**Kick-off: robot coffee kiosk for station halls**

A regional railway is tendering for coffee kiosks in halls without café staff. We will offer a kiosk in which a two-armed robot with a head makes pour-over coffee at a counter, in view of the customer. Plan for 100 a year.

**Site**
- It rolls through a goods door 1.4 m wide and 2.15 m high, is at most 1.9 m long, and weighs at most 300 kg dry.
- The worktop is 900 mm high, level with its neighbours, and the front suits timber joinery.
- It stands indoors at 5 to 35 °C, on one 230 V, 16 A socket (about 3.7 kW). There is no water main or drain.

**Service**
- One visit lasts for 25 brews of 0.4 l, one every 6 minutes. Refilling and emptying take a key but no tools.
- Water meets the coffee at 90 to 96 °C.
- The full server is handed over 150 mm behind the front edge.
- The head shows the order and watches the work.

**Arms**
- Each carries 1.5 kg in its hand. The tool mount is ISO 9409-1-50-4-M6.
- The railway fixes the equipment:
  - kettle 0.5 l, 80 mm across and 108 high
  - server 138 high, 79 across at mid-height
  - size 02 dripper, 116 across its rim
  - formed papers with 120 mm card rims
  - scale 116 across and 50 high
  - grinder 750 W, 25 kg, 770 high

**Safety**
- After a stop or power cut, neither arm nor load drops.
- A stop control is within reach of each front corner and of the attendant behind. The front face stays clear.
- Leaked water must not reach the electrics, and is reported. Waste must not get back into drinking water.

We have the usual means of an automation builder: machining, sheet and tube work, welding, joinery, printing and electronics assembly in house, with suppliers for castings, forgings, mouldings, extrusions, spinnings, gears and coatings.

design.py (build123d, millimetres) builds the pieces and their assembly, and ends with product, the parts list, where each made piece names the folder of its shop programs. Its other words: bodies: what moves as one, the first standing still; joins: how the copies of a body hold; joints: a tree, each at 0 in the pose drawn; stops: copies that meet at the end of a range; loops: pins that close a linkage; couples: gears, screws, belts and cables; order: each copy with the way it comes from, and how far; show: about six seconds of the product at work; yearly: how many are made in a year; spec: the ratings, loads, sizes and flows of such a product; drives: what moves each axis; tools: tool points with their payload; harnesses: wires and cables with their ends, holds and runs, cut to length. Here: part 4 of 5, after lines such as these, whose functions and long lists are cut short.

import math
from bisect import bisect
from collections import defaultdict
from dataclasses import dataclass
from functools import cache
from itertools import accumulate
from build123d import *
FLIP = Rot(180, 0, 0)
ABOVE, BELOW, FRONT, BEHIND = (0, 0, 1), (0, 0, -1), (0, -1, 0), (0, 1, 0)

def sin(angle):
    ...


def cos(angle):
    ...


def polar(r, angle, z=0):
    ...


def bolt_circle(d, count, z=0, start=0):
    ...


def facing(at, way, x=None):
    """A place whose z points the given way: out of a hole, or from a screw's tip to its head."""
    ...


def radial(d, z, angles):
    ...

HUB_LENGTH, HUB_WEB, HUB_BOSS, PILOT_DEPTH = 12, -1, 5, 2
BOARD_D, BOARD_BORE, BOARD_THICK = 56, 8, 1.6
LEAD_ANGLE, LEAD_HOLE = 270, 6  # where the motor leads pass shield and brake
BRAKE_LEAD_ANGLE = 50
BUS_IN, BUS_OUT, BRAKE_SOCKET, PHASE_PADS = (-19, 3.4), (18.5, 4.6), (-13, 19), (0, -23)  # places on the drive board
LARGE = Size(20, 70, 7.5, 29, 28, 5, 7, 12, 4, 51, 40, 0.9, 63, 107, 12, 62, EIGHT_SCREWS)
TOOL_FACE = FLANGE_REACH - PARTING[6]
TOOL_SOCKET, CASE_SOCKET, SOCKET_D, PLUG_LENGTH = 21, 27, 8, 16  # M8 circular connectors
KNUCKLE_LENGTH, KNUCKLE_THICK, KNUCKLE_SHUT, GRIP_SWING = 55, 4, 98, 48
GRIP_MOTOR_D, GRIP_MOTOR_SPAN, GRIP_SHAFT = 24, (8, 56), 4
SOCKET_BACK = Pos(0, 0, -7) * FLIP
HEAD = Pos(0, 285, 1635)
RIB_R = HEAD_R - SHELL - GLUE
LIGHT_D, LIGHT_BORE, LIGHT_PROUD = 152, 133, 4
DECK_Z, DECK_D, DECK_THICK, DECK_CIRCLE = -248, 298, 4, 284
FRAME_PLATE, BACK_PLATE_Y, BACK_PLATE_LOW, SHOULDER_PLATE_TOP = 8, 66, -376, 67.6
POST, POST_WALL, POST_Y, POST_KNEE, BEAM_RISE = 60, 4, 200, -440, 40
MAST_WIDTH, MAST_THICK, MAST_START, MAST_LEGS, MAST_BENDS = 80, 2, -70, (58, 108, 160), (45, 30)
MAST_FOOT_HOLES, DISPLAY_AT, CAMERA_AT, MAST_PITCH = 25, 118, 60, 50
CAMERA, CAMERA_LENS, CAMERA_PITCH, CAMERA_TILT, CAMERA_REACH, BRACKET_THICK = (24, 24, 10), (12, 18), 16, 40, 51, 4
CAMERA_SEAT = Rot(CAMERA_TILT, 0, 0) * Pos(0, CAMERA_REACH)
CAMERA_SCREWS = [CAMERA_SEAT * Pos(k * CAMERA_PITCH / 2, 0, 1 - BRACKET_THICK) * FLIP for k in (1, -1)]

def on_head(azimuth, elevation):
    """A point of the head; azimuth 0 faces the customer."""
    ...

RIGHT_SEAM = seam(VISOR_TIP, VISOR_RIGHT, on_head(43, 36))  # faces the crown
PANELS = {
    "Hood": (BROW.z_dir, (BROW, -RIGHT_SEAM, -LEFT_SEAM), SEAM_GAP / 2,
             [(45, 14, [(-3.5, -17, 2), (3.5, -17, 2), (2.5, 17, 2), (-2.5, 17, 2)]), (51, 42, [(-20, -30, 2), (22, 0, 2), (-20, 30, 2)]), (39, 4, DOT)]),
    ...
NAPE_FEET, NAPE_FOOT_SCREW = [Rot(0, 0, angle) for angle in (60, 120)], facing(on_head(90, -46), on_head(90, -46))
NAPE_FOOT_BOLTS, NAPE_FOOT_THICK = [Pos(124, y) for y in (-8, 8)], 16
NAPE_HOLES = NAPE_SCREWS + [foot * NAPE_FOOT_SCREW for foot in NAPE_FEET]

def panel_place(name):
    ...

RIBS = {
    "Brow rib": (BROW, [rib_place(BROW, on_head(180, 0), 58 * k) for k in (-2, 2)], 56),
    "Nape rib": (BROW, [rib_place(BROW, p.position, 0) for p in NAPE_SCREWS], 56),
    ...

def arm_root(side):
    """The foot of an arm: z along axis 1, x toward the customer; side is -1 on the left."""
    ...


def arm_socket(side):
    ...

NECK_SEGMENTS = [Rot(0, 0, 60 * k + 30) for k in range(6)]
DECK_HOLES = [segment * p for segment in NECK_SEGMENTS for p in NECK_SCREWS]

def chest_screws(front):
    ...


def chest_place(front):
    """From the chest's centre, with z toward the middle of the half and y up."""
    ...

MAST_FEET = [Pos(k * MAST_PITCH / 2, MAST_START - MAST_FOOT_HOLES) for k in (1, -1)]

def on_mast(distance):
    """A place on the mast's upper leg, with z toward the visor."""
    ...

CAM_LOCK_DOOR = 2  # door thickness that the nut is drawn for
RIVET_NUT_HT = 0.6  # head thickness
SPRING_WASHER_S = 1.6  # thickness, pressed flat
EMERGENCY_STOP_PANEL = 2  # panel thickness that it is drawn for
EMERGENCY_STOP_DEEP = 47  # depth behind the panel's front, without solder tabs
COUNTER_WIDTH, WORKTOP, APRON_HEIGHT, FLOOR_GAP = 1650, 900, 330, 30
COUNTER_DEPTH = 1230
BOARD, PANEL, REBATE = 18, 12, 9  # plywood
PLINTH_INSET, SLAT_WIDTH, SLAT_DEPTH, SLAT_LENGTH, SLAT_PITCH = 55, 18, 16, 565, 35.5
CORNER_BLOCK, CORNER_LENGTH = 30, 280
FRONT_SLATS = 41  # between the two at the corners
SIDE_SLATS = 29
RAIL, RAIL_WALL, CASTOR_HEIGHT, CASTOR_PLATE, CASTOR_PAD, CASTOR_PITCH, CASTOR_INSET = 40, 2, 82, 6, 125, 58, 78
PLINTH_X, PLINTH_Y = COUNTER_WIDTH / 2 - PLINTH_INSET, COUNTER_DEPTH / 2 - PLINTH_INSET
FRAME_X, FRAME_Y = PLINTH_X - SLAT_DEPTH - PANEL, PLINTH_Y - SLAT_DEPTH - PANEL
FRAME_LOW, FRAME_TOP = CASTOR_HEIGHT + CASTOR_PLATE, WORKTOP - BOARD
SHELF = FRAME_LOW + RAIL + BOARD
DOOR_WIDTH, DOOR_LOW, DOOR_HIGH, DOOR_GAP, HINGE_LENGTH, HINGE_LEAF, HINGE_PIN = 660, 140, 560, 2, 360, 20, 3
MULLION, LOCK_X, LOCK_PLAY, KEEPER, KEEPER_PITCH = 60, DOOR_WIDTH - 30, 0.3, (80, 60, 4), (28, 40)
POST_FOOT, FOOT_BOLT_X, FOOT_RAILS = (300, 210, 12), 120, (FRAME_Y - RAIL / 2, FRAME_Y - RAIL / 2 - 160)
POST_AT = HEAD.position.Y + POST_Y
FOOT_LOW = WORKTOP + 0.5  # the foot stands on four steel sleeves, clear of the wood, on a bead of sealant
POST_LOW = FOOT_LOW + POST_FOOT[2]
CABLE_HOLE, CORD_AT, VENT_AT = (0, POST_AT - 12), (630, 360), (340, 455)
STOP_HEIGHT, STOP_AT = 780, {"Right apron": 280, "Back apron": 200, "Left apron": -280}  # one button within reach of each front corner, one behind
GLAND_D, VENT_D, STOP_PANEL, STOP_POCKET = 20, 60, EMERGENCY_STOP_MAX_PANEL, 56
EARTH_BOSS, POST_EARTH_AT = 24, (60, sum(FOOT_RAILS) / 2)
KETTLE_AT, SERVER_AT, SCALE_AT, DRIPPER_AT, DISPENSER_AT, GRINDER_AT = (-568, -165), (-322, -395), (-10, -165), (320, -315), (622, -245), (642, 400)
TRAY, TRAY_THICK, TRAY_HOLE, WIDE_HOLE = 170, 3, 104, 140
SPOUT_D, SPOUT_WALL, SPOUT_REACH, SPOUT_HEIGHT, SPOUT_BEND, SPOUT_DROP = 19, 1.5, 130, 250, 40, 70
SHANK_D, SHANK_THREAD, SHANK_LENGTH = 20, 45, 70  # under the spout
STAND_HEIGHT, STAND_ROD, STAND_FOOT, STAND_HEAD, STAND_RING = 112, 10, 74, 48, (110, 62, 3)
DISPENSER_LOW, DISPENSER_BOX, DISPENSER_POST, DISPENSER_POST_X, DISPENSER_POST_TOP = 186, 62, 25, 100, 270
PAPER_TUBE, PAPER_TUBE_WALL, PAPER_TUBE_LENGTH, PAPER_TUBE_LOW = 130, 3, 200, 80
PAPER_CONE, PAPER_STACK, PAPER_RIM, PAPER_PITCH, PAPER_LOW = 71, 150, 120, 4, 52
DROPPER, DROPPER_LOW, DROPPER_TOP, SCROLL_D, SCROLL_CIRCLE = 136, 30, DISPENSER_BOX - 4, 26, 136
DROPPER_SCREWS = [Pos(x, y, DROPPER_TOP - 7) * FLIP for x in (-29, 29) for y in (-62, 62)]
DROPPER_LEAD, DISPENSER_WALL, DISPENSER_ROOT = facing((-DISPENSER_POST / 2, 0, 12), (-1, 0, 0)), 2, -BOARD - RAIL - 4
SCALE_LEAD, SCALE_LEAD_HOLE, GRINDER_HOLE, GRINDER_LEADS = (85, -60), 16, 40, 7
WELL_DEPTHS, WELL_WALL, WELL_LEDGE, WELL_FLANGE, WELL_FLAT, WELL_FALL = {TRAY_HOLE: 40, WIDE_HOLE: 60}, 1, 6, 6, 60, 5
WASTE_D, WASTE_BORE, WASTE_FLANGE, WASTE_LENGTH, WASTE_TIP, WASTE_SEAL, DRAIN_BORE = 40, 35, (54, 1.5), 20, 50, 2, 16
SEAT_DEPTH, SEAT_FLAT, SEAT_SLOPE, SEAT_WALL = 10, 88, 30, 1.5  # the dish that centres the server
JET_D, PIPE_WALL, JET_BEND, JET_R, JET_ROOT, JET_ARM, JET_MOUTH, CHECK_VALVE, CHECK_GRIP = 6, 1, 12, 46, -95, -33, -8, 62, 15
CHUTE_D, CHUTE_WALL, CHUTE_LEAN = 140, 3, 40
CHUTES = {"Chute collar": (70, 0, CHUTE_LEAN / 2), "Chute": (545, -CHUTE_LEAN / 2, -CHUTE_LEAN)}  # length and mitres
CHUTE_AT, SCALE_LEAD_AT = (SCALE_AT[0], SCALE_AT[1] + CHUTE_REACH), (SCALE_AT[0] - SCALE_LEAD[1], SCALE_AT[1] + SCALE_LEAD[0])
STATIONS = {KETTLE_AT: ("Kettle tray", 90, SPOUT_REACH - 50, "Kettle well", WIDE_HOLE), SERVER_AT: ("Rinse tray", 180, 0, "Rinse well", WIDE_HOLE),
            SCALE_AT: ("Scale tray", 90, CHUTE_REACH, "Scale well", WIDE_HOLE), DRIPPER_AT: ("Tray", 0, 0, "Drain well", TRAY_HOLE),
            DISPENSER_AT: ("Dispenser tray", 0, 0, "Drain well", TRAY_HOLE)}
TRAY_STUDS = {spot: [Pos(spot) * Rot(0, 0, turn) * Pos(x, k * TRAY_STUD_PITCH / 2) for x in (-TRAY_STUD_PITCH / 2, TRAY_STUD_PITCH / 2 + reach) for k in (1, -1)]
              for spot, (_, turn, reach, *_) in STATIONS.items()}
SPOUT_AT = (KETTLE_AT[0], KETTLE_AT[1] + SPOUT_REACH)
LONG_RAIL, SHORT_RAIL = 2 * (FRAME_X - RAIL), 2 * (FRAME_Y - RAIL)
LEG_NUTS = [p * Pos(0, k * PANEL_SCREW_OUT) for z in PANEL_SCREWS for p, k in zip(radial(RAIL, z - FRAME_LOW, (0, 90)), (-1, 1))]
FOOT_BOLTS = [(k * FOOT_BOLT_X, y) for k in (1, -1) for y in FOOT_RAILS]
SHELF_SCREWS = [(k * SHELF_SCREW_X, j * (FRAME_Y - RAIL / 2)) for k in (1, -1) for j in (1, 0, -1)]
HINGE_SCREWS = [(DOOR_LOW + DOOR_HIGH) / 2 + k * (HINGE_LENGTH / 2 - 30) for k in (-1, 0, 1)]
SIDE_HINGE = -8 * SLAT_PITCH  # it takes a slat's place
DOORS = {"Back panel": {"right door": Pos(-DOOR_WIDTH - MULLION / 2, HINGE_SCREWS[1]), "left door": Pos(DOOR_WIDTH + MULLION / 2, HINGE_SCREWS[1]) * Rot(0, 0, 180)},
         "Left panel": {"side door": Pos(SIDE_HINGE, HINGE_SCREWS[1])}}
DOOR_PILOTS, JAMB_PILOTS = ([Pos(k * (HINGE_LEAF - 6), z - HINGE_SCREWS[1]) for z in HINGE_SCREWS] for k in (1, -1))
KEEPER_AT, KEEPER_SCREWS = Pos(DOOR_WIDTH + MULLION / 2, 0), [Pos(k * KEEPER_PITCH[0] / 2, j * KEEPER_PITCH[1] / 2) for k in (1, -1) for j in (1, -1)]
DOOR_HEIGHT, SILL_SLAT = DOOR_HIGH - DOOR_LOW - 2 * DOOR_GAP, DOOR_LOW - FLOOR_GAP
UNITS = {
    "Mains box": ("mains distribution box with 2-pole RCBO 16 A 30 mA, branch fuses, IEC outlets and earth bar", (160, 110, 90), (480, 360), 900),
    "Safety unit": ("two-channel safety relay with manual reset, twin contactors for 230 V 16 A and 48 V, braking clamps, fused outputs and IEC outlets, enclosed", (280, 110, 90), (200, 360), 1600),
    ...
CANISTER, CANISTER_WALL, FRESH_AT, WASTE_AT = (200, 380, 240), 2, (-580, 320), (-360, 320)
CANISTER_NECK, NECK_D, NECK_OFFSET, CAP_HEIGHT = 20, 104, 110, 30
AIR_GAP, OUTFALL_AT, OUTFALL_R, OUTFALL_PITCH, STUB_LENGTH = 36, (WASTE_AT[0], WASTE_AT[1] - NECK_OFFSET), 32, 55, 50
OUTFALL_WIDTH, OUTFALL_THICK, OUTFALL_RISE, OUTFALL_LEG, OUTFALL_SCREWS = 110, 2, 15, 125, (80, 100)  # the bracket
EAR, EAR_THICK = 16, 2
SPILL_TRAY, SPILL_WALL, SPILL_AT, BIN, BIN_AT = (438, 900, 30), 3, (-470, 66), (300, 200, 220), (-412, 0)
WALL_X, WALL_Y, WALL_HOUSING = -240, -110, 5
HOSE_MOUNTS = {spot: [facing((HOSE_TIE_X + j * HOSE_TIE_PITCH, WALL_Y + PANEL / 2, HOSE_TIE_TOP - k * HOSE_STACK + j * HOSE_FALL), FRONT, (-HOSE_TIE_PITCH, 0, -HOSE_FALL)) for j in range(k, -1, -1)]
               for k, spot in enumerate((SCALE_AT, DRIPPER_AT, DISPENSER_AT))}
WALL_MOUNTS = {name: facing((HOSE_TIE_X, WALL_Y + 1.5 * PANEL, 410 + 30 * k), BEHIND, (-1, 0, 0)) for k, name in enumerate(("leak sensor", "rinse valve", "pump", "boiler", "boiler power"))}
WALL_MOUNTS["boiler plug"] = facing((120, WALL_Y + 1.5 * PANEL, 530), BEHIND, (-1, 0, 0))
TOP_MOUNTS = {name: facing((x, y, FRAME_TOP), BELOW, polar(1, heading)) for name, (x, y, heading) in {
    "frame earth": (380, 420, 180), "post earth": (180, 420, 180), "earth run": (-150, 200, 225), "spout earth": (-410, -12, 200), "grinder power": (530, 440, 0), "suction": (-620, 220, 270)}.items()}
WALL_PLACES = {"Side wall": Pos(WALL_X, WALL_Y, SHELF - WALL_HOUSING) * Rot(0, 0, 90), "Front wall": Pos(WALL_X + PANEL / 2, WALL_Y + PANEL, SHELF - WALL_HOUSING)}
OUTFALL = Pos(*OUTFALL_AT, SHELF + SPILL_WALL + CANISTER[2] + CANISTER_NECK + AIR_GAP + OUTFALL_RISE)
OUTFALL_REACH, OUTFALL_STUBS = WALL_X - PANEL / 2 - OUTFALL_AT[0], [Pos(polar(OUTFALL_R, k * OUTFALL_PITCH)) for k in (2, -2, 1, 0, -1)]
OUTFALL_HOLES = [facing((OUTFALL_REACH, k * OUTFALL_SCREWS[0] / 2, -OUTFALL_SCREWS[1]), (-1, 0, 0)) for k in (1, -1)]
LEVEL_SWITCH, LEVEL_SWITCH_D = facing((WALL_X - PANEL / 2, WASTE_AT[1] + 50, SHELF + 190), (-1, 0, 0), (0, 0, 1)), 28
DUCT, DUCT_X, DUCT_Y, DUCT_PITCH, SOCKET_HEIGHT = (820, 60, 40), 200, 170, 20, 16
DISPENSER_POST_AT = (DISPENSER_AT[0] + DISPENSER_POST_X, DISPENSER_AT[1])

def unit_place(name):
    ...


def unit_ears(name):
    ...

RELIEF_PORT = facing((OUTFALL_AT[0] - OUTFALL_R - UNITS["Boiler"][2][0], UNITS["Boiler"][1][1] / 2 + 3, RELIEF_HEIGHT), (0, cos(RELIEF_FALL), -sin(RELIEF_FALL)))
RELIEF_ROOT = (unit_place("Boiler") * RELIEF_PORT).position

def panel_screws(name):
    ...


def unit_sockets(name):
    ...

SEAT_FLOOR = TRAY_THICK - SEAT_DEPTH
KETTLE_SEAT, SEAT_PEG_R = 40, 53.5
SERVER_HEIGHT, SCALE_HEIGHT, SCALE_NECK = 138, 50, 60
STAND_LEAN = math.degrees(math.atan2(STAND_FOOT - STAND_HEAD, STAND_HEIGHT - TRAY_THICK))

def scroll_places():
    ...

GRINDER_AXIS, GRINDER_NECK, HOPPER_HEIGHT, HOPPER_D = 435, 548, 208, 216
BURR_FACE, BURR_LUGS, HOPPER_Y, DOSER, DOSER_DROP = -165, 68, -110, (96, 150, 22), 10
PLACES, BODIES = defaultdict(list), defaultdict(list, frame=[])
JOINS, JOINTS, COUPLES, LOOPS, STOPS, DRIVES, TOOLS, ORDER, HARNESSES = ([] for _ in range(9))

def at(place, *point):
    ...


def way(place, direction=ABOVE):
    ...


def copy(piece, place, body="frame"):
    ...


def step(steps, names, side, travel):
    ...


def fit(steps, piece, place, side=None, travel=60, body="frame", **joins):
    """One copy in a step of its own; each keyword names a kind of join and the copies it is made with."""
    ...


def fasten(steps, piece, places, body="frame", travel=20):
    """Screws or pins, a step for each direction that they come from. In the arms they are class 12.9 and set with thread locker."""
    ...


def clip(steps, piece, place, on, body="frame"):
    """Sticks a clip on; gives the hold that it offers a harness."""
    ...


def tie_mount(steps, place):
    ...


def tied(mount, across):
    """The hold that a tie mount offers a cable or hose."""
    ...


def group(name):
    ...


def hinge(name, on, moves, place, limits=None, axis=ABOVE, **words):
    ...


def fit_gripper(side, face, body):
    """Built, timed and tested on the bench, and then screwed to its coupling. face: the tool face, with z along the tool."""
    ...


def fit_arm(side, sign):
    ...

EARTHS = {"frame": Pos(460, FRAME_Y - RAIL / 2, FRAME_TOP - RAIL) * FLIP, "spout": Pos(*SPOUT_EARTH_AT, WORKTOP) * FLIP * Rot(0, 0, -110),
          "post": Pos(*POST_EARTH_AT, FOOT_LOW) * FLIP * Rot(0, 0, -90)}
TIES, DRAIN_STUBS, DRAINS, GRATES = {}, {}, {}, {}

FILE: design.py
def fit_earth(steps, name, on):
    """The boss's face and thread are masked for the powder coat, so the lug lies on bare metal."""
    fit(steps, "Earth stud", EARTHS[name], BELOW, weld=[on])
    fit(steps, "Spring washer M6", EARTHS[name] * Pos(0, 0, EARTH_BOSS + 1), BELOW, 20)
    fasten(steps, "Lock nut M6", [EARTHS[name] * Pos(0, 0, EARTH_BOSS + 1 + SPRING_WASHER_S)])


def fit_frame():
    """The welded frame on its castors, with the shelf and what stands on it; gives the rails under the worktop."""
    x, y, low, high = FRAME_X - RAIL / 2, FRAME_Y - RAIL / 2, FRAME_LOW + RAIL / 2, FRAME_TOP - RAIL / 2
    corners = {(1, 1): 0, (-1, 1): 90, (-1, -1): 180, (1, -1): 270}
    legs, sides, rails = {}, {}, {}
    for k in (1, -1):
        steps = group(f"{'right' if k > 0 else 'left'} frame end")
        legs[k, 1] = fit(steps, "Leg", Pos(k * x, y, FRAME_LOW) * Rot(0, 0, corners[k, 1]))
        for z in (low, high):
            piece = "Dispenser rail" if (k, z) == (1, high) else "Side rail"
            sides[k, z] = fit(steps, piece, facing((k * x, -SHORT_RAIL / 2, z), BEHIND, ABOVE), FRONT, weld=[legs[k, 1]])
        legs[k, -1] = fit(steps, "Leg", Pos(k * x, -y, FRAME_LOW) * Rot(0, 0, corners[k, -1]), FRONT, weld=[sides[k, low], sides[k, high]])
    step(ORDER, ["@right frame end"], None, 0)
    for piece, v, z in (*(("Long rail", j * y, low) for j in (1, 0, -1)), ("Long rail", -y, high), *(("Post rail", v, high) for v in FOOT_RAILS)):
        held = [legs[k, v / y] if abs(v) == y else sides[k, z] for k in (1, -1)]
        rails[v, z] = fit(ORDER, piece, facing((-LONG_RAIL / 2, v, z), (1, 0, 0), ABOVE), (-1, 0, 0), weld=held)
    step(ORDER, ["@left frame end"], (-1, 0, 0), 60)
    for u, v in FOOT_BOLTS:
        fit(ORDER, "Bolt sleeve", Pos(u, v, FRAME_TOP - RAIL), ABOVE, weld=[rails[v, high]])
    fit_earth(ORDER, "frame", rails[y, high])
    for leg, place in zip(legs.values(), PLACES["Leg"]):
        JOINS.extend([nut, leg, "crimp"] for nut in fasten(ORDER, "Rivet nut M5", [place * p for p in LEG_NUTS]))
    feet = {c: Pos(c[0] * (FRAME_X - CASTOR_INSET), c[1] * (FRAME_Y - CASTOR_INSET)) * Rot(0, 0, turn) for c, turn in corners.items()}
    for (k, j), foot in feet.items():
        fit(ORDER, "Castor plate", foot * Pos(0, 0, CASTOR_HEIGHT), BELOW, weld=[legs[k, j], sides[k, low], rails[j * y, low]])
    for foot in feet.values():
        fit(ORDER, "Castor", foot, BELOW)
        fasten(ORDER, "Button screw M6x10", [foot * p * FLIP for p in bolt_circle(CASTOR_PITCH * math.sqrt(2), 4, CASTOR_HEIGHT - 4, 45)], travel=100)
    shelf = fit(ORDER, "Shelf", Pos(0, 0, SHELF - BOARD), BEHIND, 2 * FRAME_Y + 20)
    fasten(ORDER, "Panel screw 4x25", [Pos(u, v, SHELF) for u, v in SHELF_SCREWS], travel=30)
    wall = fit(ORDER, "Side wall", WALL_PLACES["Side wall"], ABOVE, glue=[shelf])
    fit(ORDER, "Front wall", WALL_PLACES["Front wall"], ABOVE, glue=[shelf, wall])
    TIES.update({spot: [tie_mount(ORDER, place) for place in places] for spot, places in HOSE_MOUNTS.items()})
    TIES.update({name: tie_mount(ORDER, place) for name, place in WALL_MOUNTS.items()})
    fit(ORDER, "Spill tray", Pos(*SPILL_AT, SHELF), ABOVE)
    fit(ORDER, "Level switch", LEVEL_SWITCH, way(LEVEL_SWITCH), glue=[wall])
    for name in UNITS:
        fit(ORDER, name, unit_place(name), ABOVE)
        fasten(ORDER, "Tapping screw 4.2x16", [Pos(*ear, unit_place(name).position.Z + EAR_THICK) for ear in unit_ears(name)])
    fit(ORDER, "Cord gland", Pos(*CORD_AT, SHELF), ABOVE)
    fit(ORDER, "Gland nut", Pos(*CORD_AT, SHELF - BOARD), BELOW)
    fit(ORDER, "Wiring duct", Pos(DUCT_X, DUCT_Y, SHELF), ABOVE, glue=[shelf])
    return [name for (_, z), name in (*rails.items(), *sides.items()) if z == high]

def fit_outfall():
    fit(ORDER, "Relief pipe", Pos(RELIEF_ROOT) * Rot(0, 0, 90), crimp=["Boiler-1"])  # the fitting's olive is crimped on it
    ORDER[-1]["path"] = [way(RELIEF_PORT, (0, 0, 20)), [-400, 0, 0]]
    steps = group("outfall")
    bracket = fit(steps, "Outfall bracket", OUTFALL)
    DRAIN_STUBS.update({spot: fit(steps, "Drain stub", OUTFALL * p * Pos(0, 0, -OUTFALL_RISE), ABOVE, weld=[bracket]) for spot, p in zip(STATIONS, OUTFALL_STUBS)})
    ORDER.append({"put": ["@outfall"], "path": [[0, 0, -55], [-40, 0, 0]]})
    fasten(ORDER, "Tapping screw 4.2x13", [OUTFALL * p * Pos(0, 0, OUTFALL_THICK) for p in OUTFALL_HOLES])


def fit_post():
    steps, knee = group("post"), HEAD * Pos(0, POST_Y, POST_KNEE)
    foot = fit(steps, "Post foot", Pos(0, 0, FOOT_LOW))
    post = fit(steps, "Post", Pos(0, POST_AT, POST_LOW), ABOVE, weld=[foot])
    fit_earth(steps, "post", foot)
    beam = fit(steps, "Beam", knee * Rot(90 - BEAM_RISE, 0, 0), ABOVE, weld=[post])
    plates = [fit(steps, "Back plate", HEAD * Pos(0, BACK_PLATE_Y + FRAME_PLATE) * Rot(90, 0, 0), FRONT, weld=[beam])]
    for sign in (1, -1):
        own = FLIP if sign > 0 else Pos(0, 0, -FRAME_PLATE)
        plates.append(fit(steps, "Shoulder plate", HEAD * arm_root(sign) * own, FRONT, weld=plates[:1]))
    fit(steps, "Deck", HEAD * Pos(0, 0, DECK_Z), ABOVE, weld=plates)
    step(ORDER, ["@post"], ABOVE, 60)
    fasten(ORDER, "Button screw M10x90", [Pos(x, y, POST_LOW) for x, y in FOOT_BOLTS], travel=100)
    fasten(ORDER, "Lock nut M10", [Pos(x, y, FRAME_TOP - RAIL) * FLIP for x, y in FOOT_BOLTS], travel=30)
    neck = [fit(ORDER, "Neck ring", HEAD * segment, way(segment, (1, 0, 0)), 40) for segment in NECK_SEGMENTS]
    fasten(ORDER, "Tapping screw 4.2x13", [HEAD * p for p in DECK_HOLES])
    return neck


MAST = HEAD * Pos(0, MAST_START, DECK_Z + DECK_THICK) * Rot(0, 0, -90)


def fit_head(neck):
    fit(ORDER, "Mast", MAST, ABOVE)
    fasten(ORDER, "Cap screw M4x6", [HEAD * Pos(0, 0, DECK_Z + DECK_THICK + MAST_THICK) * p for p in MAST_FEET])
    steps, seat = group("camera"), MAST * on_mast(CAMERA_AT)
    fit(steps, "Camera bracket", seat)
    fit(steps, "Camera", seat * CAMERA_SEAT, way(seat * CAMERA_SEAT), 20)
    fasten(steps, "Countersunk screw M2x6", [seat * p for p in CAMERA_SCREWS])
    screen = MAST * on_mast(DISPLAY_AT)
    for name, place, screw in ((copy("Display", screen), screen, "Button screw M3x6"), ("@camera", seat, "Tapping screw 2.9x9.5")):
        step(ORDER, [name], way(place), 30)
        fasten(ORDER, screw, [place * Pos(k * MAST_PITCH / 2, 0, -MAST_THICK) * FLIP for k in (1, -1)])
    for foot in NAPE_FEET:
        fit(ORDER, "Nape foot", HEAD * foot, ABOVE)
        fasten(ORDER, "Cap screw M4x20", [HEAD * foot * bolt * Pos(0, 0, DECK_Z + DECK_THICK + NAPE_FOOT_THICK) for bolt in NAPE_FOOT_BOLTS], travel=30)
    # Each chest half comes off by two screws and bares the arms' feet; the head stays on its ring.
    left, front, right = neck[3:]
    for piece, side in (("Chest back", BEHIND), ("Chest front", FRONT)):
        fit(ORDER, piece, HEAD * chest_place(side is FRONT), side, 80)
        fasten(ORDER, "Tapping screw 2.9x9.5", [HEAD * p for p in chest_screws(side is FRONT)], travel=12)
    # The panels are bonded on their ribs in a cradle, and go on as one shell.
    steps = group("head shell")

    def panel(name, side, *straps):
        return fit(steps, name, HEAD * panel_place(name), side and list(side.normalized()), 30, glue=straps)

    def rib(name, k, *panels):
        plane, places, _ = RIBS[name]
        level = plane.origin.dot(plane.z_dir) / RIB_R
        return fit(steps, name, HEAD * places[k], way(places[k], (-math.sqrt(1 - level ** 2), 0, -level)), 30, glue=panels)

    hood = panel("Hood", None)
    crown = panel("Crown", RIGHT_SEAM.z_dir, *(rib("Crown rib", k, hood) for k in range(3)))
    nape_ribs = [rib("Nape rib", k, hood) for k in range(2)]
    temple = panel("Temple", on_head(-85, 15), rib("Temple rib", 0, crown, hood))
    rib("Nape rib", len(nape_ribs), temple)
    bezel = fit(steps, "Bezel", HEAD, BEHIND, 30, glue=[crown])
    panel("Visor", PANELS["Visor"][0], bezel)
    cheeks = [panel("Right cheek", PANELS["Right cheek"][0], bezel, rib("Brow rib", 0, hood)),
              panel("Left cheek", PANELS["Left cheek"][0], bezel, rib("Brow rib", 1, temple))]
    chin = panel("Chin", PANELS["Chin"][0], rib("Right jaw rib", 0, cheeks[0]), rib("Left jaw rib", 0, cheeks[1]))
    step(ORDER, ["@head shell"], FRONT, 60)
    JOINS.extend([chin, segment, "glue"] for segment in (right, left, front))
    fit(ORDER, "Nape", HEAD * panel_place("Nape"), BEHIND, 30)
    fasten(ORDER, "Tapping screw 2.9x9.5", [HEAD * p for p in NAPE_HOLES])


def on_top(spot, z=0):
    return Pos(*spot, WORKTOP + z)


def fit_worktop(rails):
    steps, mouth = group("worktop"), facing((*CHUTE_AT, WORKTOP), BELOW, BEHIND)
    top = fit(steps, "Worktop", Pos(0, 0, FRAME_TOP), glue=rails)
    collar = fit(steps, "Chute collar", mouth, BELOW, glue=[top])
    fit(steps, "Chute", mouth * Pos(0, 0, CHUTES["Chute collar"][0]) * Rot(CHUTE_LEAN, 0, 0), BELOW, 100, weld=[collar])  # a hot-plate weld on the mitre
    TIES.update({name: tie_mount(steps, place) for name, place in TOP_MOUNTS.items()})
    step(ORDER, ["@worktop"], ABOVE, 500)
    fit(ORDER, "Grinder grommet", on_top(GRINDER_AT, -BOARD), ABOVE, press=[top])
    return top


def fit_spout(steps, tray):
    place = on_top(SPOUT_AT) * Rot(0, 0, 90)
    spout = fit(steps, "Spout", place, ABOVE, weld=[tray])
    nipple = fit(steps, "Spout nipple", on_top(SPOUT_AT), BELOW, weld=[spout])
    fit_earth(steps, "spout", tray)
    liner = fit(steps, "Spout liner", place, press=[nipple])
    steps[-1]["in_place"] = "threaded"
    fit(steps, "Spout bung", on_top(KETTLE_AT, SPOUT_HEIGHT - SPOUT_DROP), BELOW, 20, press=[spout, liner])


def fit_sink(spot):
    """Tray and well are one weldment. It is bedded in silicone and drawn down by four nuts, and can be changed."""
    tray_piece, turn, _, well_piece, hole = STATIONS[spot]
    steps, place = group(tray_piece.lower()), on_top(spot) * Rot(0, 0, turn)
    floor, studs = place * Pos(0, 0, -WELL_DEPTHS[hole]), [Pos(0, 0, WORKTOP) * p * FLIP for p in TRAY_STUDS[spot]]
    tray = fit(steps, tray_piece, place)
    well = fit(steps, well_piece, place, BELOW, weld=[tray])
    JOINS.extend([stud, tray, "weld"] for stud in fasten(steps, "Tray stud", studs))
    DRAINS[spot] = fit(steps, "Waste fitting", floor, ABOVE, 120)
    if spot == KETTLE_AT:
        fit_spout(steps, tray)
    elif spot == SERVER_AT:
        jet = fit(steps, "Rinse jet", place, ABOVE, weld=[well])
        fit(steps, "Check valve", place * Pos(JET_R, 0, JET_ROOT), BELOW, 20, press=[jet])
    elif spot == SCALE_AT:
        fit(steps, "Scale grommet", on_top(SCALE_LEAD_AT), ABOVE, 10, press=[tray])
    elif spot == DRIPPER_AT:
        rod = fit(steps, "Stand rod", on_top(spot, TRAY_THICK) * Pos(STAND_FOOT, 0) * Rot(0, -STAND_LEAN, 0), ABOVE, weld=[tray])
        fit(steps, "Stand ring", on_top(spot, STAND_HEIGHT), ABOVE, weld=[rod])
    else:
        fit(steps, "Dispenser post", on_top(DISPENSER_POST_AT), ABOVE, 80, weld=[tray])
    fit(steps, "Waste washer", floor * Pos(0, 0, -WELL_WALL) * FLIP, BELOW)
    fit(steps, "Waste nut", floor * Pos(0, 0, -WELL_WALL - 0.85 * WASTE_SEAL) * FLIP, BELOW)
    step(ORDER, [f"@{tray_piece.lower()}"], ABOVE, 170)
    for pair in (studs[:2], studs[2:]):
        fasten(ORDER, "Flange nut M5", [p * Pos(0, 0, BOARD) for p in pair], travel=50)
    if spot == KETTLE_AT:
        fit(ORDER, "Back nut", on_top(SPOUT_AT, -BOARD) * FLIP, BELOW)
    fit(ORDER, "Strainer", floor * Pos(0, 0, WASTE_FLANGE[1]), ABOVE, 90, rests=[DRAINS[spot]])
    if spot == SERVER_AT:  # it comes out beside the jet
        ORDER[-1] = {"put": ORDER[-1]["put"], "path": [[0, 0, 20], [0, 35, 0], [0, 0, 60]]}
    grate = "Rinse grate" if spot == SERVER_AT else "Wide grate" if hole == WIDE_HOLE else "Grate"
    GRATES[spot] = fit(ORDER, grate, on_top(spot), ABOVE, 15, rests=[well])


def fit_stations(top):
    fit(ORDER, "Kettle seat", on_top(KETTLE_AT, TRAY_THICK), ABOVE, 20, rests=[GRATES[KETTLE_AT]])
    fit(ORDER, "Kettle", on_top(KETTLE_AT, TRAY_THICK + KETTLE_SEAT), ABOVE, 10, "kettle")
    fit(ORDER, "Server", on_top(SERVER_AT, SEAT_FLOOR), ABOVE, body="server")
    fit(ORDER, "Dripper", on_top(DRIPPER_AT, STAND_HEIGHT + STAND_RING[2]), ABOVE, body="dripper")
    steps, place, post = group("dispenser"), on_top(DISPENSER_AT, DISPENSER_LOW), "Dispenser post-1"
    head = fit(steps, "Dispenser head", place, glue=[post])
    scrolls = [copy("Dropper scroll", place * p) for p in scroll_places()]
    step(steps, [copy("Dropper", place), *scrolls], BELOW, 70)
    fasten(steps, "Tapping screw 2.9x16", [place * p for p in DROPPER_SCREWS], travel=60)
    step(ORDER, ["@dispenser"], ABOVE, 100)
    fit(ORDER, "Post plug", on_top(DISPENSER_POST_AT, DISPENSER_POST_TOP), ABOVE, press=[post])
    tube_foot = on_top(DISPENSER_AT, DISPENSER_LOW + PAPER_TUBE_LOW)
    tube = fit(ORDER, "Paper tube", tube_foot, ABOVE, glue=[head])
    papers = fit(ORDER, "Filter papers", place * Pos(0, 0, PAPER_LOW), ABOVE, 310, rests=scrolls)
    fit(ORDER, "Stack cap", place * Pos(0, 0, PAPER_LOW + PAPER_STACK), ABOVE, 100, rests=[papers])
    fit(ORDER, "Tube lid", tube_foot * Pos(0, 0, PAPER_TUBE_LENGTH), ABOVE, rests=[tube])
    fit(ORDER, "Scale", on_top(SCALE_AT, TRAY_THICK), ABOVE, rests=[GRATES[SCALE_AT]])
    fit(ORDER, "Grinder", on_top(GRINDER_AT), ABOVE, rests=[top])
    ORDER[-1]["put"] += [copy("Grinder dial", on_top(GRINDER_AT, GRINDER_AXIS) * facing((0, BURR_FACE, 0), FRONT)),
                         copy("Grinder chute", on_top(GRINDER_AT, GRINDER_AXIS - 72) * Pos(0, -122)),
                         copy("Hopper", on_top(GRINDER_AT, GRINDER_NECK) * Pos(0, HOPPER_Y)),
                         copy("Hopper lid", on_top(GRINDER_AT, GRINDER_NECK + HOPPER_HEIGHT) * Pos(0, HOPPER_Y))]


def upright(turn, distance):
    """A place on the floor at one side of the counter: x along that side, y up, z outward."""
    return Rot(0, 0, turn) * Pos(0, -distance) * Rot(90, 0, 0)


STOP_BUTTONS, FRESH_CAP = {}, Pos(*FRESH_AT, SHELF + SPILL_WALL) * Pos(0, NECK_OFFSET, CANISTER[2] + CANISTER_NECK)


def fit_slats(steps, piece, places, on, body="frame"):
    if names := [copy(piece, place, body) for place in places]:
        step(steps, names, way(places[0]), 30)
        JOINS.extend([name, on, "glue"] for name in names)


def fit_door(steps, name, line, slats):
    """It is hung in the loose panel, and opens only to a key."""
    pin, lock, out, inside = line * Pos(0, 0, PANEL + HINGE_PIN), line * Pos(LOCK_X, 0, PANEL), way(line), way(line, BELOW)
    door = fit(steps, "Door", line, out, 40, name)
    step(steps, [copy("Hinge door leaf", pin, name), copy("Hinge fixed leaf", pin)], out, 30)
    for pilots, body in ((DOOR_PILOTS, name), (JAMB_PILOTS, "frame")):
        fasten(steps, "Tapping screw 2.9x9.5", [line * p * Pos(0, 0, PANEL + 1) for p in pilots], body)
    barrel = fit(steps, "Cam lock barrel", lock, out, 30, name)
    fit(steps, "Cam lock nut", lock * Pos(0, 0, CAM_LOCK_DOOR - PANEL), inside, 30, name)
    plug = fit(steps, "Cam lock plug", lock, inside, 30, f"{name} lock")
    fit_slats(steps, "Door slat", slats, door, name)
    hinge(name, "frame", name, pin, [0, 127 if slats else 174], (0, -1, 0), holds_by="hand", after={f"{name} lock": 90})
    hinge(f"{name} lock", name, f"{name} lock", lock, [0, 90], holds_by=[barrel, plug])
    return door


def fit_containers():
    """Each is lifted over the spill tray's rim and drawn straight out, by itself: the bin by the side door, the canisters by the left door."""
    steps, (bin_place, fresh, waste) = group("fresh water"), (Pos(*spot, SHELF + SPILL_WALL) for spot in (BIN_AT, FRESH_AT, WASTE_AT))
    full = fit(steps, "Canister", fresh)
    fit(steps, "Canister cap", FRESH_CAP, ABOVE, 260, press=[full])
    empty, grounds = copy("Canister", waste * Rot(0, 0, 180)), copy("Grounds bin", bin_place)
    for name, out in ((grounds, [-600, 0, 0]), ("@fresh water", [0, 500, 0]), (empty, [0, 500, 0])):
        ORDER.append({"put": [name], "path": [[0, 0, SPILL_TRAY[2]], out]})
    JOINS.extend([name, "Spill tray-1", "rests"] for name in (full, empty, grounds))


def fit_cladding(top):
    corner = PLINTH_X - SLAT_WIDTH / 2
    front_slats = [-corner, *((k - (FRONT_SLATS - 1) / 2) * SLAT_PITCH for k in range(FRONT_SLATS)), corner]
    side_slats = [(k - (SIDE_SLATS - 1) / 2) * SLAT_PITCH for k in range(SIDE_SLATS)]
    aprons = []
    for turn, piece, slats, apron in ((0, "Front panel", front_slats, "Front apron"), (90, "Side panel", side_slats, "Right apron"),
                                      (180, "Back panel", [], "Back apron"), (270, "Left panel", side_slats, "Left apron")):
        place, steps = upright(turn, (FRAME_X if turn % 180 else FRAME_Y) + RIVET_NUT_HT), group(piece.lower())
        panel = fit(steps, piece, place)
        parted = [x for x in slats if piece in DOORS and SIDE_HINGE <= x <= SIDE_HINGE + DOOR_WIDTH]
        fit_slats(steps, "Slat", [place * Pos(x, FLOOR_GAP + SLAT_LENGTH / 2, PANEL) for x in slats if x not in parted], panel)
        fit_slats(steps, "Sill slat", [place * Pos(x, FLOOR_GAP + SILL_SLAT / 2, PANEL) for x in parted], panel)
        if piece in DOORS:
            door_slats = [place * Pos(x, HINGE_SCREWS[1], PANEL) for x in parted[1:-1]]
            doors = {name: fit_door(steps, name, place * line, door_slats) for name, line in DOORS[piece].items()}
            jamb = place * next(iter(DOORS[piece].values())) * KEEPER_AT * FLIP
            keeper = fit(steps, "Door keeper", jamb)
            steps[-1]["path"] = [[0, 0, KEEPER[1]], way(jamb, (0, 0, 30))]
            fasten(steps, "Tapping screw 4.2x13", [jamb * p * Pos(0, 0, KEEPER[2]) for p in KEEPER_SCREWS])
            STOPS.extend({"joint": name, "at": 0, "between": [door, keeper]} for name, door in doors.items())
        step(ORDER, [f"@{piece.lower()}"], way(place), 60)
        fasten(ORDER, "Countersunk screw M5x25", [place * Pos(x, z, PANEL) for x, z in panel_screws(piece)], travel=30)
        outside = PANEL + SLAT_DEPTH + PLINTH_INSET - RIVET_NUT_HT
        face = place * Pos(0, WORKTOP, outside) * Rot(0, 180, 0)
        if apron not in STOP_AT:
            aprons.append(fit(ORDER, apron, face, way(place), glue=[top]))
        else:
            steps, button = group(apron.lower()), face * Pos(STOP_AT[apron], STOP_HEIGHT - WORKTOP) * FLIP
            aprons.append(fit(steps, apron, face, glue=[top]))
            step(steps, [copy("Stop button", button), copy("Stop button head", button)], way(button), 70)  # the head presses in by 5 and latches
            fit(steps, "Stop button nut", button * Pos(0, 0, EMERGENCY_STOP_PANEL - STOP_PANEL), way(face), 50)
            STOP_BUTTONS[apron.lower().replace("apron", "stop")] = fit(steps, "Stop contacts", button, way(face), 50), button
            step(ORDER, [f"@{apron.lower()}"], way(place), 80)
    for k, (u, v) in enumerate(((-1, -1), (1, -1), (1, 1), (-1, 1))):
        place = Pos(u * (COUNTER_WIDTH / 2 - BOARD - CORNER_BLOCK / 2), v * (COUNTER_DEPTH / 2 - BOARD - CORNER_BLOCK / 2), FRAME_TOP - CORNER_LENGTH)
        fit(ORDER, "Corner block", place, BELOW, 20, glue=[aprons[k - 1], aprons[k]])


TOP_RAILS = fit_frame()
POST_CLIPS = {"rail": clip(ORDER, "Cable clip", facing((0, FRAME_Y - RAIL, FRAME_TOP - RAIL / 2), FRONT, ABOVE), "Post rail-1")}
TOP = fit_worktop(TOP_RAILS)
fit_outfall()
for station in STATIONS:
    fit_sink(station)
NECK = fit_post()
POST_CLIPS["deck"] = clip(ORDER, "Cable clip", HEAD * Pos(0, MAST_START + 13, DECK_Z + DECK_THICK) * Rot(0, 0, -90), "Deck-1")
ARMS = [fit_arm("left", -1), fit_arm("right", 1)]
fit_head(NECK)
for arm in ARMS:
    arm["gripper"] = fit_gripper(arm["side"], arm["places"][6] * Pos(0, 0, TOOL_FACE), arm["hand"])
    arm["plugs"] = fasten(ORDER, "Tool plug", [arm["socket place"], arm["gripper"]["socket place"]], arm["hand"])
fit_stations(TOP)
fit_containers()
fit_cladding(TOP)


# 230 V 15 A: cord, mains box (RCBO, fuses), then logic supply 0.5 A, arm supplies 1.2 A each, and through the safety unit boiler 8.7 A and grinder 3.3 A.
# Outside the boxes 230 V runs only in sheathed cords with moulded, latching IEC 60320 couplers, and the long cords are tied to screwed mounts.
# Frame, post and spout have an earth stud and wire each; the cord goes on to the site's 16 A socket.
# Any of the three stop buttons, or the computer's watchdog, opens both channels of the safety unit. It then cuts boiler and grinder, the 24 V of
# pump, valves and dropper (WET), and each arm's 48 V and ENABLE line, and tells the computer (STOPPED). The valves shut without current.
# ENABLE (48 V, fused 1 A) alone feeds the brake coils and gate drivers: without it torque is off and the brakes close, whatever firmware or bus do.
# 48 V for each arm, fused 5 A time-lag, which passes 12 A for a second: on two wires a pole, with CAN, from drive board to drive board (J1 in, J2 out).
# 0 V is earthed at the supply only. The gripper's own drive ends the bus, behind the last board's 1 A fuse (TOOL).
# The crimped contacts pass the wire tubes, and their housings go on afterwards; the wrist is wired aside and plugs into the forearm, the tool flange into the wrist.
# Each drive board runs one motor (J3: 6 A, and 10 A for a second) and one brake (J4), and reads both encoder rings with the chips on its underside.
# It watches the bus and stores its count of turns as that falls; the brake keeps the count true. Motor current tells of a collision.
# 24 V 4 A: logic supply, computer, and from it pump, valves, dropper, grinder start, light strips, leak sensor and level switch. 5 V USB: display, camera, scale.
# In the arms the bus is of fine-stranded robot wire, which bears 3400 degrees a metre (the tool's thinner wire 4400). It is tied with each joint at its zero.
# Only the straight stretch on the axis twists: a full turn is 2700 degrees a metre on axis 1 (133 mm), 2800 on axis 4 (128 mm) and 3900 on axis 6 (92 mm).
# CAN runs at 500 kbit/s, timed by crystals, with 120 ohms in computer and gripper. It is a screened pair in the post, and a bare pair with a lay of 20 in the arms.
BUS = tuple((net, f"{wire} PTFE flex") for net, wire in (*[("+48V", "AWG24 red")] * 2, *[("GND", "AWG24 black")] * 2,
                                                        ("CANH", "twisted pair AWG26 yellow"), ("CANL", "twisted pair AWG26 green"), ("ENABLE", "AWG26 white")))
TOOL_BUS = tuple((net, f"{wire} PTFE flex") for net, wire in (("TOOL", "AWG28 red"), ("GND", "AWG28 black"), ("CANH", "twisted pair AWG28 yellow"), ("CANL", "twisted pair AWG28 green")))
TRUNK = [(net, wire.replace("AWG24", "AWG22").replace("AWG26", "AWG24")) for net, wire in BUS]  # in the post, where both arms share one braid
BUS_AMPS = (2.5, 2.2, 1.7, 1.3, 0.9, 0.6, 0.6)  # in each power wire, from the post to the gripper
SIGNAL_AMPS = {"CANH": 0.05, "CANL": 0.05, "ENABLE": 0.7}
TOOL_PINS, MOTOR_NM_PER_AMP = (8, 3, 5, 6), 0.15
MAINS = (("L", "brown"), ("N", "blue"), ("PE", "green-yellow"))
PLUG_TOP = 18  # from a drive board to the bow of its wires

# The bus's way through each link, in the link's own frame, from the clip on its hub.
BUS_WAYS = {
    "Shoulder": [(-64, -10, 6), (-46, -30, 14), (-20, -40, 14), (10, -43, 6)],
    "Upper arm": [(45, 96, 0), (70, 101, 0), (100, 90, 0), (115, 30, 0), (150, 0, 0), (230, -15, 8), (270, -36, 12), (300, -40, 6)],
    "Elbow": [(40, 98, 0), (70, 102, 0), (100, 88, 0), (92, 48, 10), (88, 14, 4), (92, -12, 9)],
    "Forearm": [(-134, 12, 0), (-130, 44, 0), (-104, 70, 0), (-70, 80, 0), (-42, 88, 0)],
    "Wrist": [(12, -14, -52), (28, -2, -47), (31.5, 4, -34), (33, 9, -17), (42, 18, -6), (49, 31, 2), (62, 40, 12)],
    "Tool flange": [(-6, -26, 17), (-18, -18, 18)],
}
WRIST_PLUG = facing((-10, 91, 0), (1, 0, 0), ABOVE)  # in the forearm, just behind the mouth of axis 5
FLANGE_PLUG, SOCKET_TAIL = facing((-23, 0, 18), FRONT, ABOVE), [(16, 2, 21), (4, 16, 22), (-15, 20, 20)]  # in the tool flange
SERVICE_LOOP = [(-14, 0, 0), (18, -14, 8), (28, 12, 12), (4, 29, 15), (-24, 13, 18), (-18, -17, 22), (8, -16, 26)]  # in the arm's base: it pulls out past the mouth, to be plugged
CUT_LENGTHS = {
    "motor 20": [28], "motor 17": [27], "motor 14": [27], "brake 62": [39], "brake 51": [36],
    "shoulder bus": [29, 145, 135], "upper arm bus": [29, 130, 390], "elbow bus": [29, 125, 220], "forearm bus": [29, 140, 215], "wrist tail": [29, 120, 90],
    "wrist bus": [150], "tool flange bus": [30, 125, 46], "socket tail": [76], "wrist loop": [95], "gripper": [33],
    "post": [215, 460, 540, 155, 260, 250, 215, 290, 250, 215, 215, 290, 240, 320],
    "mains box to safety unit": [270], "mains box to logic supply": [610], "mains box to left arm supply": [375], "mains box to right arm supply": [245],
    "left arm supply to safety unit": [280], "right arm supply to safety unit": [360], "logic supply to computer": [350], "computer to safety unit": [385],
    "mains cord": [110, 370], "earth": [735, 210, 155, 115, 435, 350, 120], "grinder power": [750, 150], "grinder start": [1050],
    "scale": [960], "dropper": [1615], "boiler power": [595, 335, 265], "pump": [595, 615], "boiler": [655, 310], "rinse valve": [585, 550], "leak sensor": [615, 305],
    "level switch": [285], "right stop": [1160], "back stop": [640], "left stop": [1605],
    "suction hose": [555, 860], "pump hose": [170], "cold water hose": [525], "rinse hose": [655], "hot water hose": [430],
    "drain 1 hose": [610], "drain 2 hose": [725], "drain 3 hose": [262, 540], "drain 4 hose": [355, 329, 475], "drain 5 hose": [283, 329, 329, 438],
}


def harness(name, after, ends, runs, holds=None, kind=None, **conductors):
    """Each free stretch of the runs gets its length from the cutting list of its kind."""
    lengths, stations = iter(CUT_LENGTHS.get(kind or name, [0] * 20)), {*ends, *(holds or {})}

    def measured(via):
        return [entry for item in via[:-1] for entry in ([item, next(lengths)] if str(item) in stations else [item])] + via[-1:]

    runs = [{**run, "via": measured(run["via"])} if isinstance(run, dict) else measured(run) for run in runs]
    HARNESSES.append({"name": name, "after": after, "ends": ends, "holds": holds or {}, "runs": runs, **conductors})


def end(on, by, place, **words):
    return {"on": on, "by": by, "at": at(place), "out": way(place), "row": way(place, (1, 0, 0)), **words}


def bus_wires(a, b, amps, kinds=BUS, pins=range(1, len(BUS) + 1)):
    return [[net, f"{a}.{pins[k]}", f"{b}.{k + 1}", wire, SIGNAL_AMPS.get(net, amps)] for k, (net, wire) in enumerate(kinds)]


def cable(kind, d, cores, amps):
    return [{"kind": kind, "d": d, "from": "a", "to": "b", "cores": [[net, str(k), str(k), colour, amps * (net != "PE")] for k, (net, colour) in enumerate(cores, 1)]}]


def wire_cartridge(c):
    place, s = c["place"], c["size"]
    winding = place * Pos(polar(s.lead_r, LEAD_ANGLE, s.stack_back - s.overhang)) * FLIP
    harness(f"{c['name']} motor", c["board"], {"a": end(c["stator"], "lead", winding, pitch=1.3), "b": {"board": c["board"], "ref": "J3", "out": way(place)}},
            [["a", "b"]], kind=f"motor {s.gear}",
            wires=[[net, f"a.{k}", f"b.{k}", f"AWG{20 if s is LARGE else 22} {colour} PTFE", round(s.motor_nm / MOTOR_NM_PER_AMP, 1)] for k, (net, colour) in enumerate(zip("UVW", ("yellow", "red", "blue")), 1)])
    coil = place * radial(s.brake_d, s.back - 7, [BRAKE_LEAD_ANGLE])[0] * Rot(0, 0, 90)
    bow = [at(place, *polar(r, BRAKE_LEAD_ANGLE, s.board - z)) for r, z in ((s.brake_d / 2 + 4.5, 0), (BOARD_D / 2, 13))]
    harness(f"{c['name']} brake", c["board"], {"a": end(c["brake"], "lead", coil, pitch=1), "b": {"board": c["board"], "ref": "J4"}}, [["a", *bow, "b"]], kind=f"brake {s.brake_d}",
            wires=[["ENABLE", "a.1", "b.1", "AWG26 red PTFE", 0.1], ["BRAKE", "a.2", "b.2", "AWG26 white PTFE", 0.1]])


def through_joint(c, socket):
    """From a board's plug to its tie, then loose along the axis, where the wires take the twist, to their hold on the hub."""
    bow = at(c["place"], -socket[0] / 2, socket[1] / 2, c["size"].board - PLUG_TOP)
    return [bow, "tie", *(at(c["place"], 0, 0, z) for z in (c["size"].tail, HUB_BOSS)), "clip"], {key: c[key] for key in ("tie", "clip")}


def wire_arm(arm):
    side, cartridges, gripper = arm["side"], arm["cartridges"], arm["gripper"]
    for k, (c, (piece, points)) in enumerate(zip(cartridges, BUS_WAYS.items()), 1):
        wire_cartridge(c)
        place, kinds = arm["places"][k], ()
        via, holds = ([], {}) if piece == "Wrist" else through_joint(c, BUS_OUT)
        if piece == "Tool flange":
            ends = {"a": end(arm["socket"], "lead", arm["socket place"] * SOCKET_BACK, pitch=1.2),
                    "b": end(arm["links"][k], "PicoBlade 4", place * FLANGE_PLUG * FLIP, mates=f"{side} tool flange bus.b", fitted_in_place=True)}
            harness(f"{side} socket tail", arm["socket"], ends, [["a", *(at(place, *p) for p in SOCKET_TAIL), "b"]], kind="socket tail", wires=bus_wires("a", "b", BUS_AMPS[k], TOOL_BUS))
            far, kinds = end(c["hub"], "PicoBlade 4", place * FLANGE_PLUG, mates=f"{side} socket tail.b"), (TOOL_BUS, TOOL_PINS)
        else:
            far = {"board": cartridges[k]["board"], "ref": "J1"}
        if piece == "Forearm":
            tail, tail_holds = through_joint(cartridges[k], BUS_IN)
            ends = {"a": {**far, "fitted_in_place": True}, "b": end(arm["links"][k], "JST SM 7", place * WRIST_PLUG * FLIP, mates=f"{side} forearm bus.b")}
            harness(f"{side} wrist tail", cartridges[k]["clip"]["by"], ends, [["a", *tail, at(place, 27, 74, 0), "b"]], tail_holds, "wrist tail", wires=bus_wires("a", "b", BUS_AMPS[k]))
            far = end(arm["links"][k], "JST SM 7", place * WRIST_PLUG, mates=f"{side} wrist tail.b")
        near = {"board": c["board"], "ref": "J2", "fitted_in_place": True}
        onward = [*(at(place, *p) for p in points), "b"]
        runs = [["a", *via, *onward]] if piece in ("Wrist", "Tool flange") else [["a", *via], {"via": ["clip", *onward], "cover": "twisted"}]
        harness(f"{side} {piece.lower()} bus", c["clip"].get("by") or c["clip"]["tie"], {"a": near, "b": far}, runs, holds, f"{piece.lower()} bus", wires=bus_wires("a", "b", BUS_AMPS[k], *kinds))
    sockets = ((arm["socket"], arm["socket place"]), (gripper["socket"], gripper["socket place"]))
    plugs = {key: end(socket, "M8 4", place * Pos(0, 0, PLUG_LENGTH), drawn=plug) for key, (socket, place), plug in zip("ab", sockets, arm["plugs"])}
    harness(f"{side} wrist loop", arm["plugs"][-1], plugs, [["a", at(gripper["place"], 90, 5, 0), "b"]], kind="wrist loop",
            cables=cable("4x0.14 black twisted pair cable", 4, zip([net for net, _ in TOOL_BUS], ("brown", "blue", "white", "black")), BUS_AMPS[-1]))
    motor = gripper["place"] * facing((GRIP_MOTOR_D / 2, 38, 0), (1, 0, 0), ABOVE)
    ends = {"a": end(gripper["socket"], "solder", gripper["socket place"] * SOCKET_BACK, pitch=1.2), "b": end(gripper["motor"], "lead", motor, pitch=1.2)}
    harness(f"{side} gripper", gripper["socket"], ends, [["a", "b"]], kind="gripper", wires=bus_wires("a", "b", BUS_AMPS[-1], TOOL_BUS))


def unit_socket(unit, socket):
    return unit_place(unit) * unit_sockets(unit)[socket]


def unit_end(unit, socket, by, **words):
    return end(f"{unit}-1", by, unit_socket(unit, socket), **words)


def terminal(unit, socket, pins, pitch=5.08):
    return unit_end(unit, socket, f"pluggable {pitch} {pins}", keyed="coding pins")


def coupler(unit, socket, amps):
    return unit_end(unit, socket, "C19" if amps > 8 else "C13", keyed="labels")


def duct_way(a, b, lane):
    """In by the slot before one plug, along the duct, and out before the other."""
    onward, y, z = math.copysign(32, b[0] - a[0]), DUCT_Y + 9 * (lane % 3 - 1), SHELF + 8 + 9 * (lane // 3)
    slots = [[p[0], DUCT_Y + math.copysign(DUCT[1] / 2 + 6, p[1] - DUCT_Y), SHELF + SOCKET_HEIGHT] for p in (a, b)]
    return [slots[0], [a[0] + onward, y, z], [b[0] - onward, y, z], slots[1]]

def wire_post():
    knee = HEAD.position.Z + POST_KNEE
    ends = {"io": terminal("Computer", "arms", 8, 3.81)}
    holds = {**POST_CLIPS, "low": {"at": [0, 440, 420], "along": ABOVE}, "chest": {"at": at(HEAD, 0, BACK_PLATE_Y - 20, -326), "along": FRONT}}
    up_the_post = [[0, POST_AT, knee - 60], [0, POST_AT - 50 * cos(BEAM_RISE), knee + 50 * sin(BEAM_RISE)]]
    runs = [{"via": ["io", "low"], "cover": "sleeve"}, {"via": ["low", "rail", *up_the_post, "chest"], "cover": "braid"},
            ["chest", at(HEAD, 0, 5, -285), at(HEAD, 0, -15, -243), "deck"]]
    wires, cables = [], []
    for k, arm in enumerate(ARMS):
        side, sign = arm["side"], arm["sign"]
        supply, strip = f"{side} supply", f"{side} strip"
        ends[supply] = terminal("Safety unit", f"{side} arm", 5)
        ends[side] = {"board": arm["cartridges"][0]["board"], "ref": "J1"}
        ends[strip] = end(arm["strip"], "lead", HEAD * arm_socket(sign) * Pos(0, -sign * (LIGHT_BORE / 2 - 1), -4) * FLIP, pitch=1.5)
        runs += [{"via": [supply, "low"], "cover": "sleeve"}, ["chest", *(at(HEAD * arm_root(sign), *p) for p in SERVICE_LOOP), side],
                 ["deck", at(HEAD, 40 * sign, -72, DECK_Z + 22), at(HEAD, 100 * sign, -5, DECK_Z), at(HEAD, 135 * sign, 0, DECK_Z - 18), strip]]
        power = [wire for wire in bus_wires("", side, BUS_AMPS[0], TRUNK) if not wire[0].startswith("CAN")]
        wires += [[net, f"{supply}.{pin}", *rest] for pin, (net, _, *rest) in enumerate(power, 1)]
        cables.append({"kind": "2x0.14 screened twisted pair PTFE cable", "d": 2.6, "from": "io", "to": side,
                       "cores": [[net, str(4 * k + j), str(4 + j), colour, SIGNAL_AMPS[net]] for j, (net, colour) in enumerate((("CANH", "yellow"), ("CANL", "green")), 1)]})
        wires += [["+24V", f"io.{4 * k + 3}", f"{strip}.1", "AWG24 orange", 0.2], ["LIGHT", f"io.{4 * k + 4}", f"{strip}.2", "AWG24 grey", 0.2]]
    for unit, socket, bow in (("Display", on_mast(DISPLAY_AT) * Pos(60, 0) * FLIP, (50, -110, -130)),
                              ("Camera", on_mast(CAMERA_AT) * CAMERA_SEAT * facing((-CAMERA[0] / 2, 0, CAMERA[2] / 2), (-1, 0, 0), BEHIND), (-80, -170, -150))):
        key = unit.lower()
        ends[key], ends[f"{key} port"] = end(f"{unit}-1", "USB-C", MAST * socket), unit_end("Computer", key, "USB-A")
        runs += [[f"{key} port", "low"], ["deck", at(HEAD, *bow), key]]
        cables.append({"kind": "USB cable", "d": 4, "from": f"{key} port", "to": key, "amps": 0.6})
    harness("post", POST_CLIPS["deck"]["by"], ends, runs, holds, wires=wires, cables=cables)


def wire_counter():
    after, colours = "Grinder-1", ("brown", "white", "green", "yellow", "grey")
    mains = ("3x0.75 mains cable", 5.7, MAINS)
    ducted = [("Mains box", "Safety unit", "3x1.5 mains cable", 7.1, MAINS, 12), ("Mains box", "Logic supply", *mains, 0.5),
              *(("Mains box", f"{side} arm supply", *mains, 1.2) for side in ("Left", "Right")),
              *((f"{side} arm supply", "Safety unit", "2x1.5 cable", 6.6, zip(("+48V", "GND"), colours), 5.7) for side in ("Left", "Right")),
              ("Logic supply", "Computer", "2x0.75 cable", 5.6, zip(("+24V", "0V"), colours), 4),
              ("Computer", "Safety unit", "5x0.5 cable", 6.2, zip(("+24V", "0V", "WET", "STOPPED", "WATCHDOG"), colours), 1.6)]
    for lane, (source, unit, kind, d, cores, amps) in enumerate(ducted):
        cores = list(cores)
        a, b = (coupler(*pair, amps) if "mains" in kind else terminal(*pair, len(cores)) for pair in ((source, unit), (unit, source)))
        harness(f"{source} to {unit}".lower(), after, {"a": a, "b": b}, [["a", *duct_way(a["at"], b["at"], lane), "b"]], cables=cable(kind, d, cores, amps))

    def lead(name, a, b, *points, holds=None, **conductors):
        harness(name, after, {"a": a, "b": b}, [["a", *points, "b"]], holds, **conductors)

    def under(spot, z=WORKTOP):
        return Pos(*spot, z) * FLIP

    def over_the_wall(x):
        return [x, WALL_Y + PANEL, STOP_HEIGHT]

    ways = {"right stop": [over_the_wall(560)], "left stop": [[-150, 200, 760], [-450, -260, 740]], "Pump": [[-300, -140, 470], [-480, -150, 450]], "Rinse valve": [[-300, -125, 440], [-480, -130, 420]]}
    lead("mains cord", unit_end("Mains box", "cord", "ferrule", fitted_in_place=True), {"by": "open", "at": [CORD_AT[0], COUNTER_DEPTH / 2, 6], "out": FRONT},
         "gland", [CORD_AT[0], CORD_AT[1] + 15, 50], [CORD_AT[0], CORD_AT[1] + 110, 8],
         holds={"gland": {"by": "Cord gland-1", "at": [*CORD_AT, SHELF], "along": BELOW}}, cables=cable("3x2.5 mains cable", 8.5, MAINS, 15.4))
    lugs = {name: end(f"Earth stud-{k}", "ring M6", stud * facing((0, 0, EARTH_BOSS), (0, 1, 0), ABOVE)) for k, (name, stud) in enumerate(EARTHS.items(), 1)}
    harness("earth", after, {"bar": unit_end("Mains box", "earth", "ferrule", pitch=12), **lugs},
            [{"via": ["bar", "frame earth", "post earth"], "cover": "ties"}, ["frame earth", "frame"], ["post earth", "post"], ["post earth", [30, 352, 820], "earth run", "spout earth", "spout"]],
            {name: tied(TIES[name], across) for name, across in (("frame earth", 7.6), ("post earth", 6.2), ("earth run", 3.7), ("spout earth", 3.7))},
            wires=[["PE", f"bar.{k}", f"{name}.1", "2.5 mm2 green-yellow"] for k, name in enumerate(lugs, 1)])
    x, y = GRINDER_AT
    lead("grinder power", coupler("Safety unit", "grinder", 3.3), end("Grinder-1", "lead", under((x + GRINDER_LEADS, y))), "tie",
         holds={"tie": tied(TIES["grinder power"], 5.7)}, cables=cable(*mains, 3.3))
    lead("grinder start", terminal("Computer", "grinder", 2, 3.81), end("Grinder-1", "lead", under((x - GRINDER_LEADS, y))), cables=cable("2x0.25 screened cable", 4.6, zip(("GRIND", "0V"), colours), 0.1))
    neck = on_top(SCALE_AT, TRAY_THICK) * radial(SCALE_NECK, 20, [90 + math.degrees(math.atan2(*SCALE_LEAD[::-1]))])[0]
    lead("scale", unit_end("Computer", "scale", "USB-A"), end("Scale-1", "lead", neck), [90, 0, 680], *(at(on_top(SCALE_LEAD_AT, z)) for z in (-40, 0)),
         cables=[{"kind": "USB cable", "d": 4, "from": "a", "to": "b", "amps": 0.1}])
    dropper = end("Dropper-1", "lead", on_top(DISPENSER_AT, DISPENSER_LOW + DROPPER_LOW) * Pos(DROPPER / 2 - 12, 36) * FLIP)
    down_the_post = [at(on_top(DISPENSER_POST_AT, z)) for z in (DISPENSER_ROOT - 20, DISPENSER_ROOT + 10, 0, DISPENSER_LOW / 2, DISPENSER_LOW - 10)] + [at(on_top(DISPENSER_POST_AT, DISPENSER_LOW) * DROPPER_LEAD)]
    lead("dropper", {**terminal("Computer", "dropper", 3, 3.81), "fitted_in_place": True}, dropper, over_the_wall(640), *down_the_post,
         cables=cable("3x0.25 cable", 4, zip(("DROP", "0V", "HOME"), colours), 0.2))
    # The wet units come with sealed leads, which are tied to the front wall clear of the bin's way, and go on to their plugs.
    holds = {name: tied(TIES[name], 7.1) for name in ("boiler plug", "boiler power")}
    lead("boiler power", coupler("Safety unit", "boiler", 8.7), unit_end("Boiler", "mains", "lead"), *holds, holds=holds, cables=cable("3x1.5 mains cable", 7.1, MAINS, 8.7))
    for unit, nets, amps in (("Pump", ("PUMP", "0V", "WET", "FLOW"), 0.9), ("Boiler", ("VALVE", "0V", "NTC1", "NTC2"), 0.3), ("Rinse valve", ("RINSE", "0V"), 0.25),
                             ("Leak sensor", ("+24V", "0V", "LEAK"), 0.02), ("Level switch", ("+24V", "0V", "FULL"), 0.02)):
        root = unit_socket(unit, "lead") if unit in UNITS else LEVEL_SWITCH * radial(LEVEL_SWITCH_D, 6, [0])[0]
        holds = {"tie": tied(TIES[unit.lower()], 5)} if unit in UNITS else {}
        lead(unit.lower(), terminal("Computer", unit.lower(), len(nets), 3.81), end(f"{unit}-1", "lead", root), *holds, *ways.get(unit, ()), holds=holds,
             cables=cable(f"{len(nets)}x0.25 screened cable", 5, zip(nets, colours), amps))
    for name, (contacts, button) in STOP_BUTTONS.items():
        lead(name, terminal("Safety unit", name, 4, 3.81), end(contacts, "ferrule", button * Pos(0, 0, -EMERGENCY_STOP_DEEP) * FLIP), *ways.get(name, ()),
             cables=cable("4x0.5 cable", 5.7, zip(("S11", "S12", "S21", "S22"), colours), 0.05))

    def hose(name, a, b, *points, d=8, bore=5, holds=None, after=after):
        harness(f"{name} hose", after, {"a": a, "b": b}, [["a", *points, "b"]], holds, cables=[{"kind": f"silicone hose, bore {bore}", "d": d, "from": "a", "to": "b"}])

    hose("suction", end("Canister cap-1", "fitting", FRESH_CAP * Pos(0, 0, CAP_HEIGHT)), unit_end("Pump", "in", "fitting"), "tie", [-605, -110, 620],
         holds={"tie": tied(TIES["suction"], 8)}, after="@fresh water")
    hose("pump", unit_end("Pump", "out", "fitting"), unit_end("Rinse valve", "in", "fitting"))
    hose("cold water", unit_end("Rinse valve", "out", "fitting"), unit_end("Boiler", "in", "fitting"))
    hose("rinse", unit_end("Rinse valve", "rinse", "fitting"), end("Check valve-1", "fitting", PLACES["Check valve"][0] * Pos(0, 0, -CHECK_VALVE) * FLIP))
    hose("hot water", unit_end("Boiler", "out", "fitting"), end("Spout nipple-1", "fitting", under(SPOUT_AT, WORKTOP - SHANK_LENGTH)))
    crossings = ((-500, 670), (-400, 640), (-365, 670), (-340, 640), (-315, 610))  # where each drain passes the chute
    for k, ((spot, station), stub, (x, z)) in enumerate(zip(STATIONS.items(), OUTFALL_STUBS, crossings), 1):
        holds = {f"tie {j}": tied(mount, DRAIN_BORE + 6) for j, mount in enumerate(TIES.get(spot, ()), 1)}
        hose(f"drain {k}", end(DRAINS[spot], "fitting", under(spot, WORKTOP - WELL_DEPTHS[station[-1]] - WASTE_TIP)),
             end(DRAIN_STUBS[spot], "fitting", OUTFALL * stub * Pos(0, 0, STUB_LENGTH - OUTFALL_RISE)), *holds, [x, 0, z], d=DRAIN_BORE + 6, bore=DRAIN_BORE, holds=holds)


for arm in ARMS:
    wire_arm(arm)
wire_post()
wire_counter()

# ---------------------------------------------------------------- The show
# The left arm sets the server on the scale and the right the dripper on the server; the left then fetches the kettle and pours into the dripper.
OPEN, HOLD, HOLD_BACK, STAND_OFF = GRIP_SWING, 27.5, 3, 80  # the jaws draw back a little as they open
GRIP_HEIGHT, DRIPPER_GRIP, POUR_HEIGHT, CARRY_GAP, ON_SCALE = 60, 31, 330, 15, SEAT_DEPTH + SCALE_HEIGHT
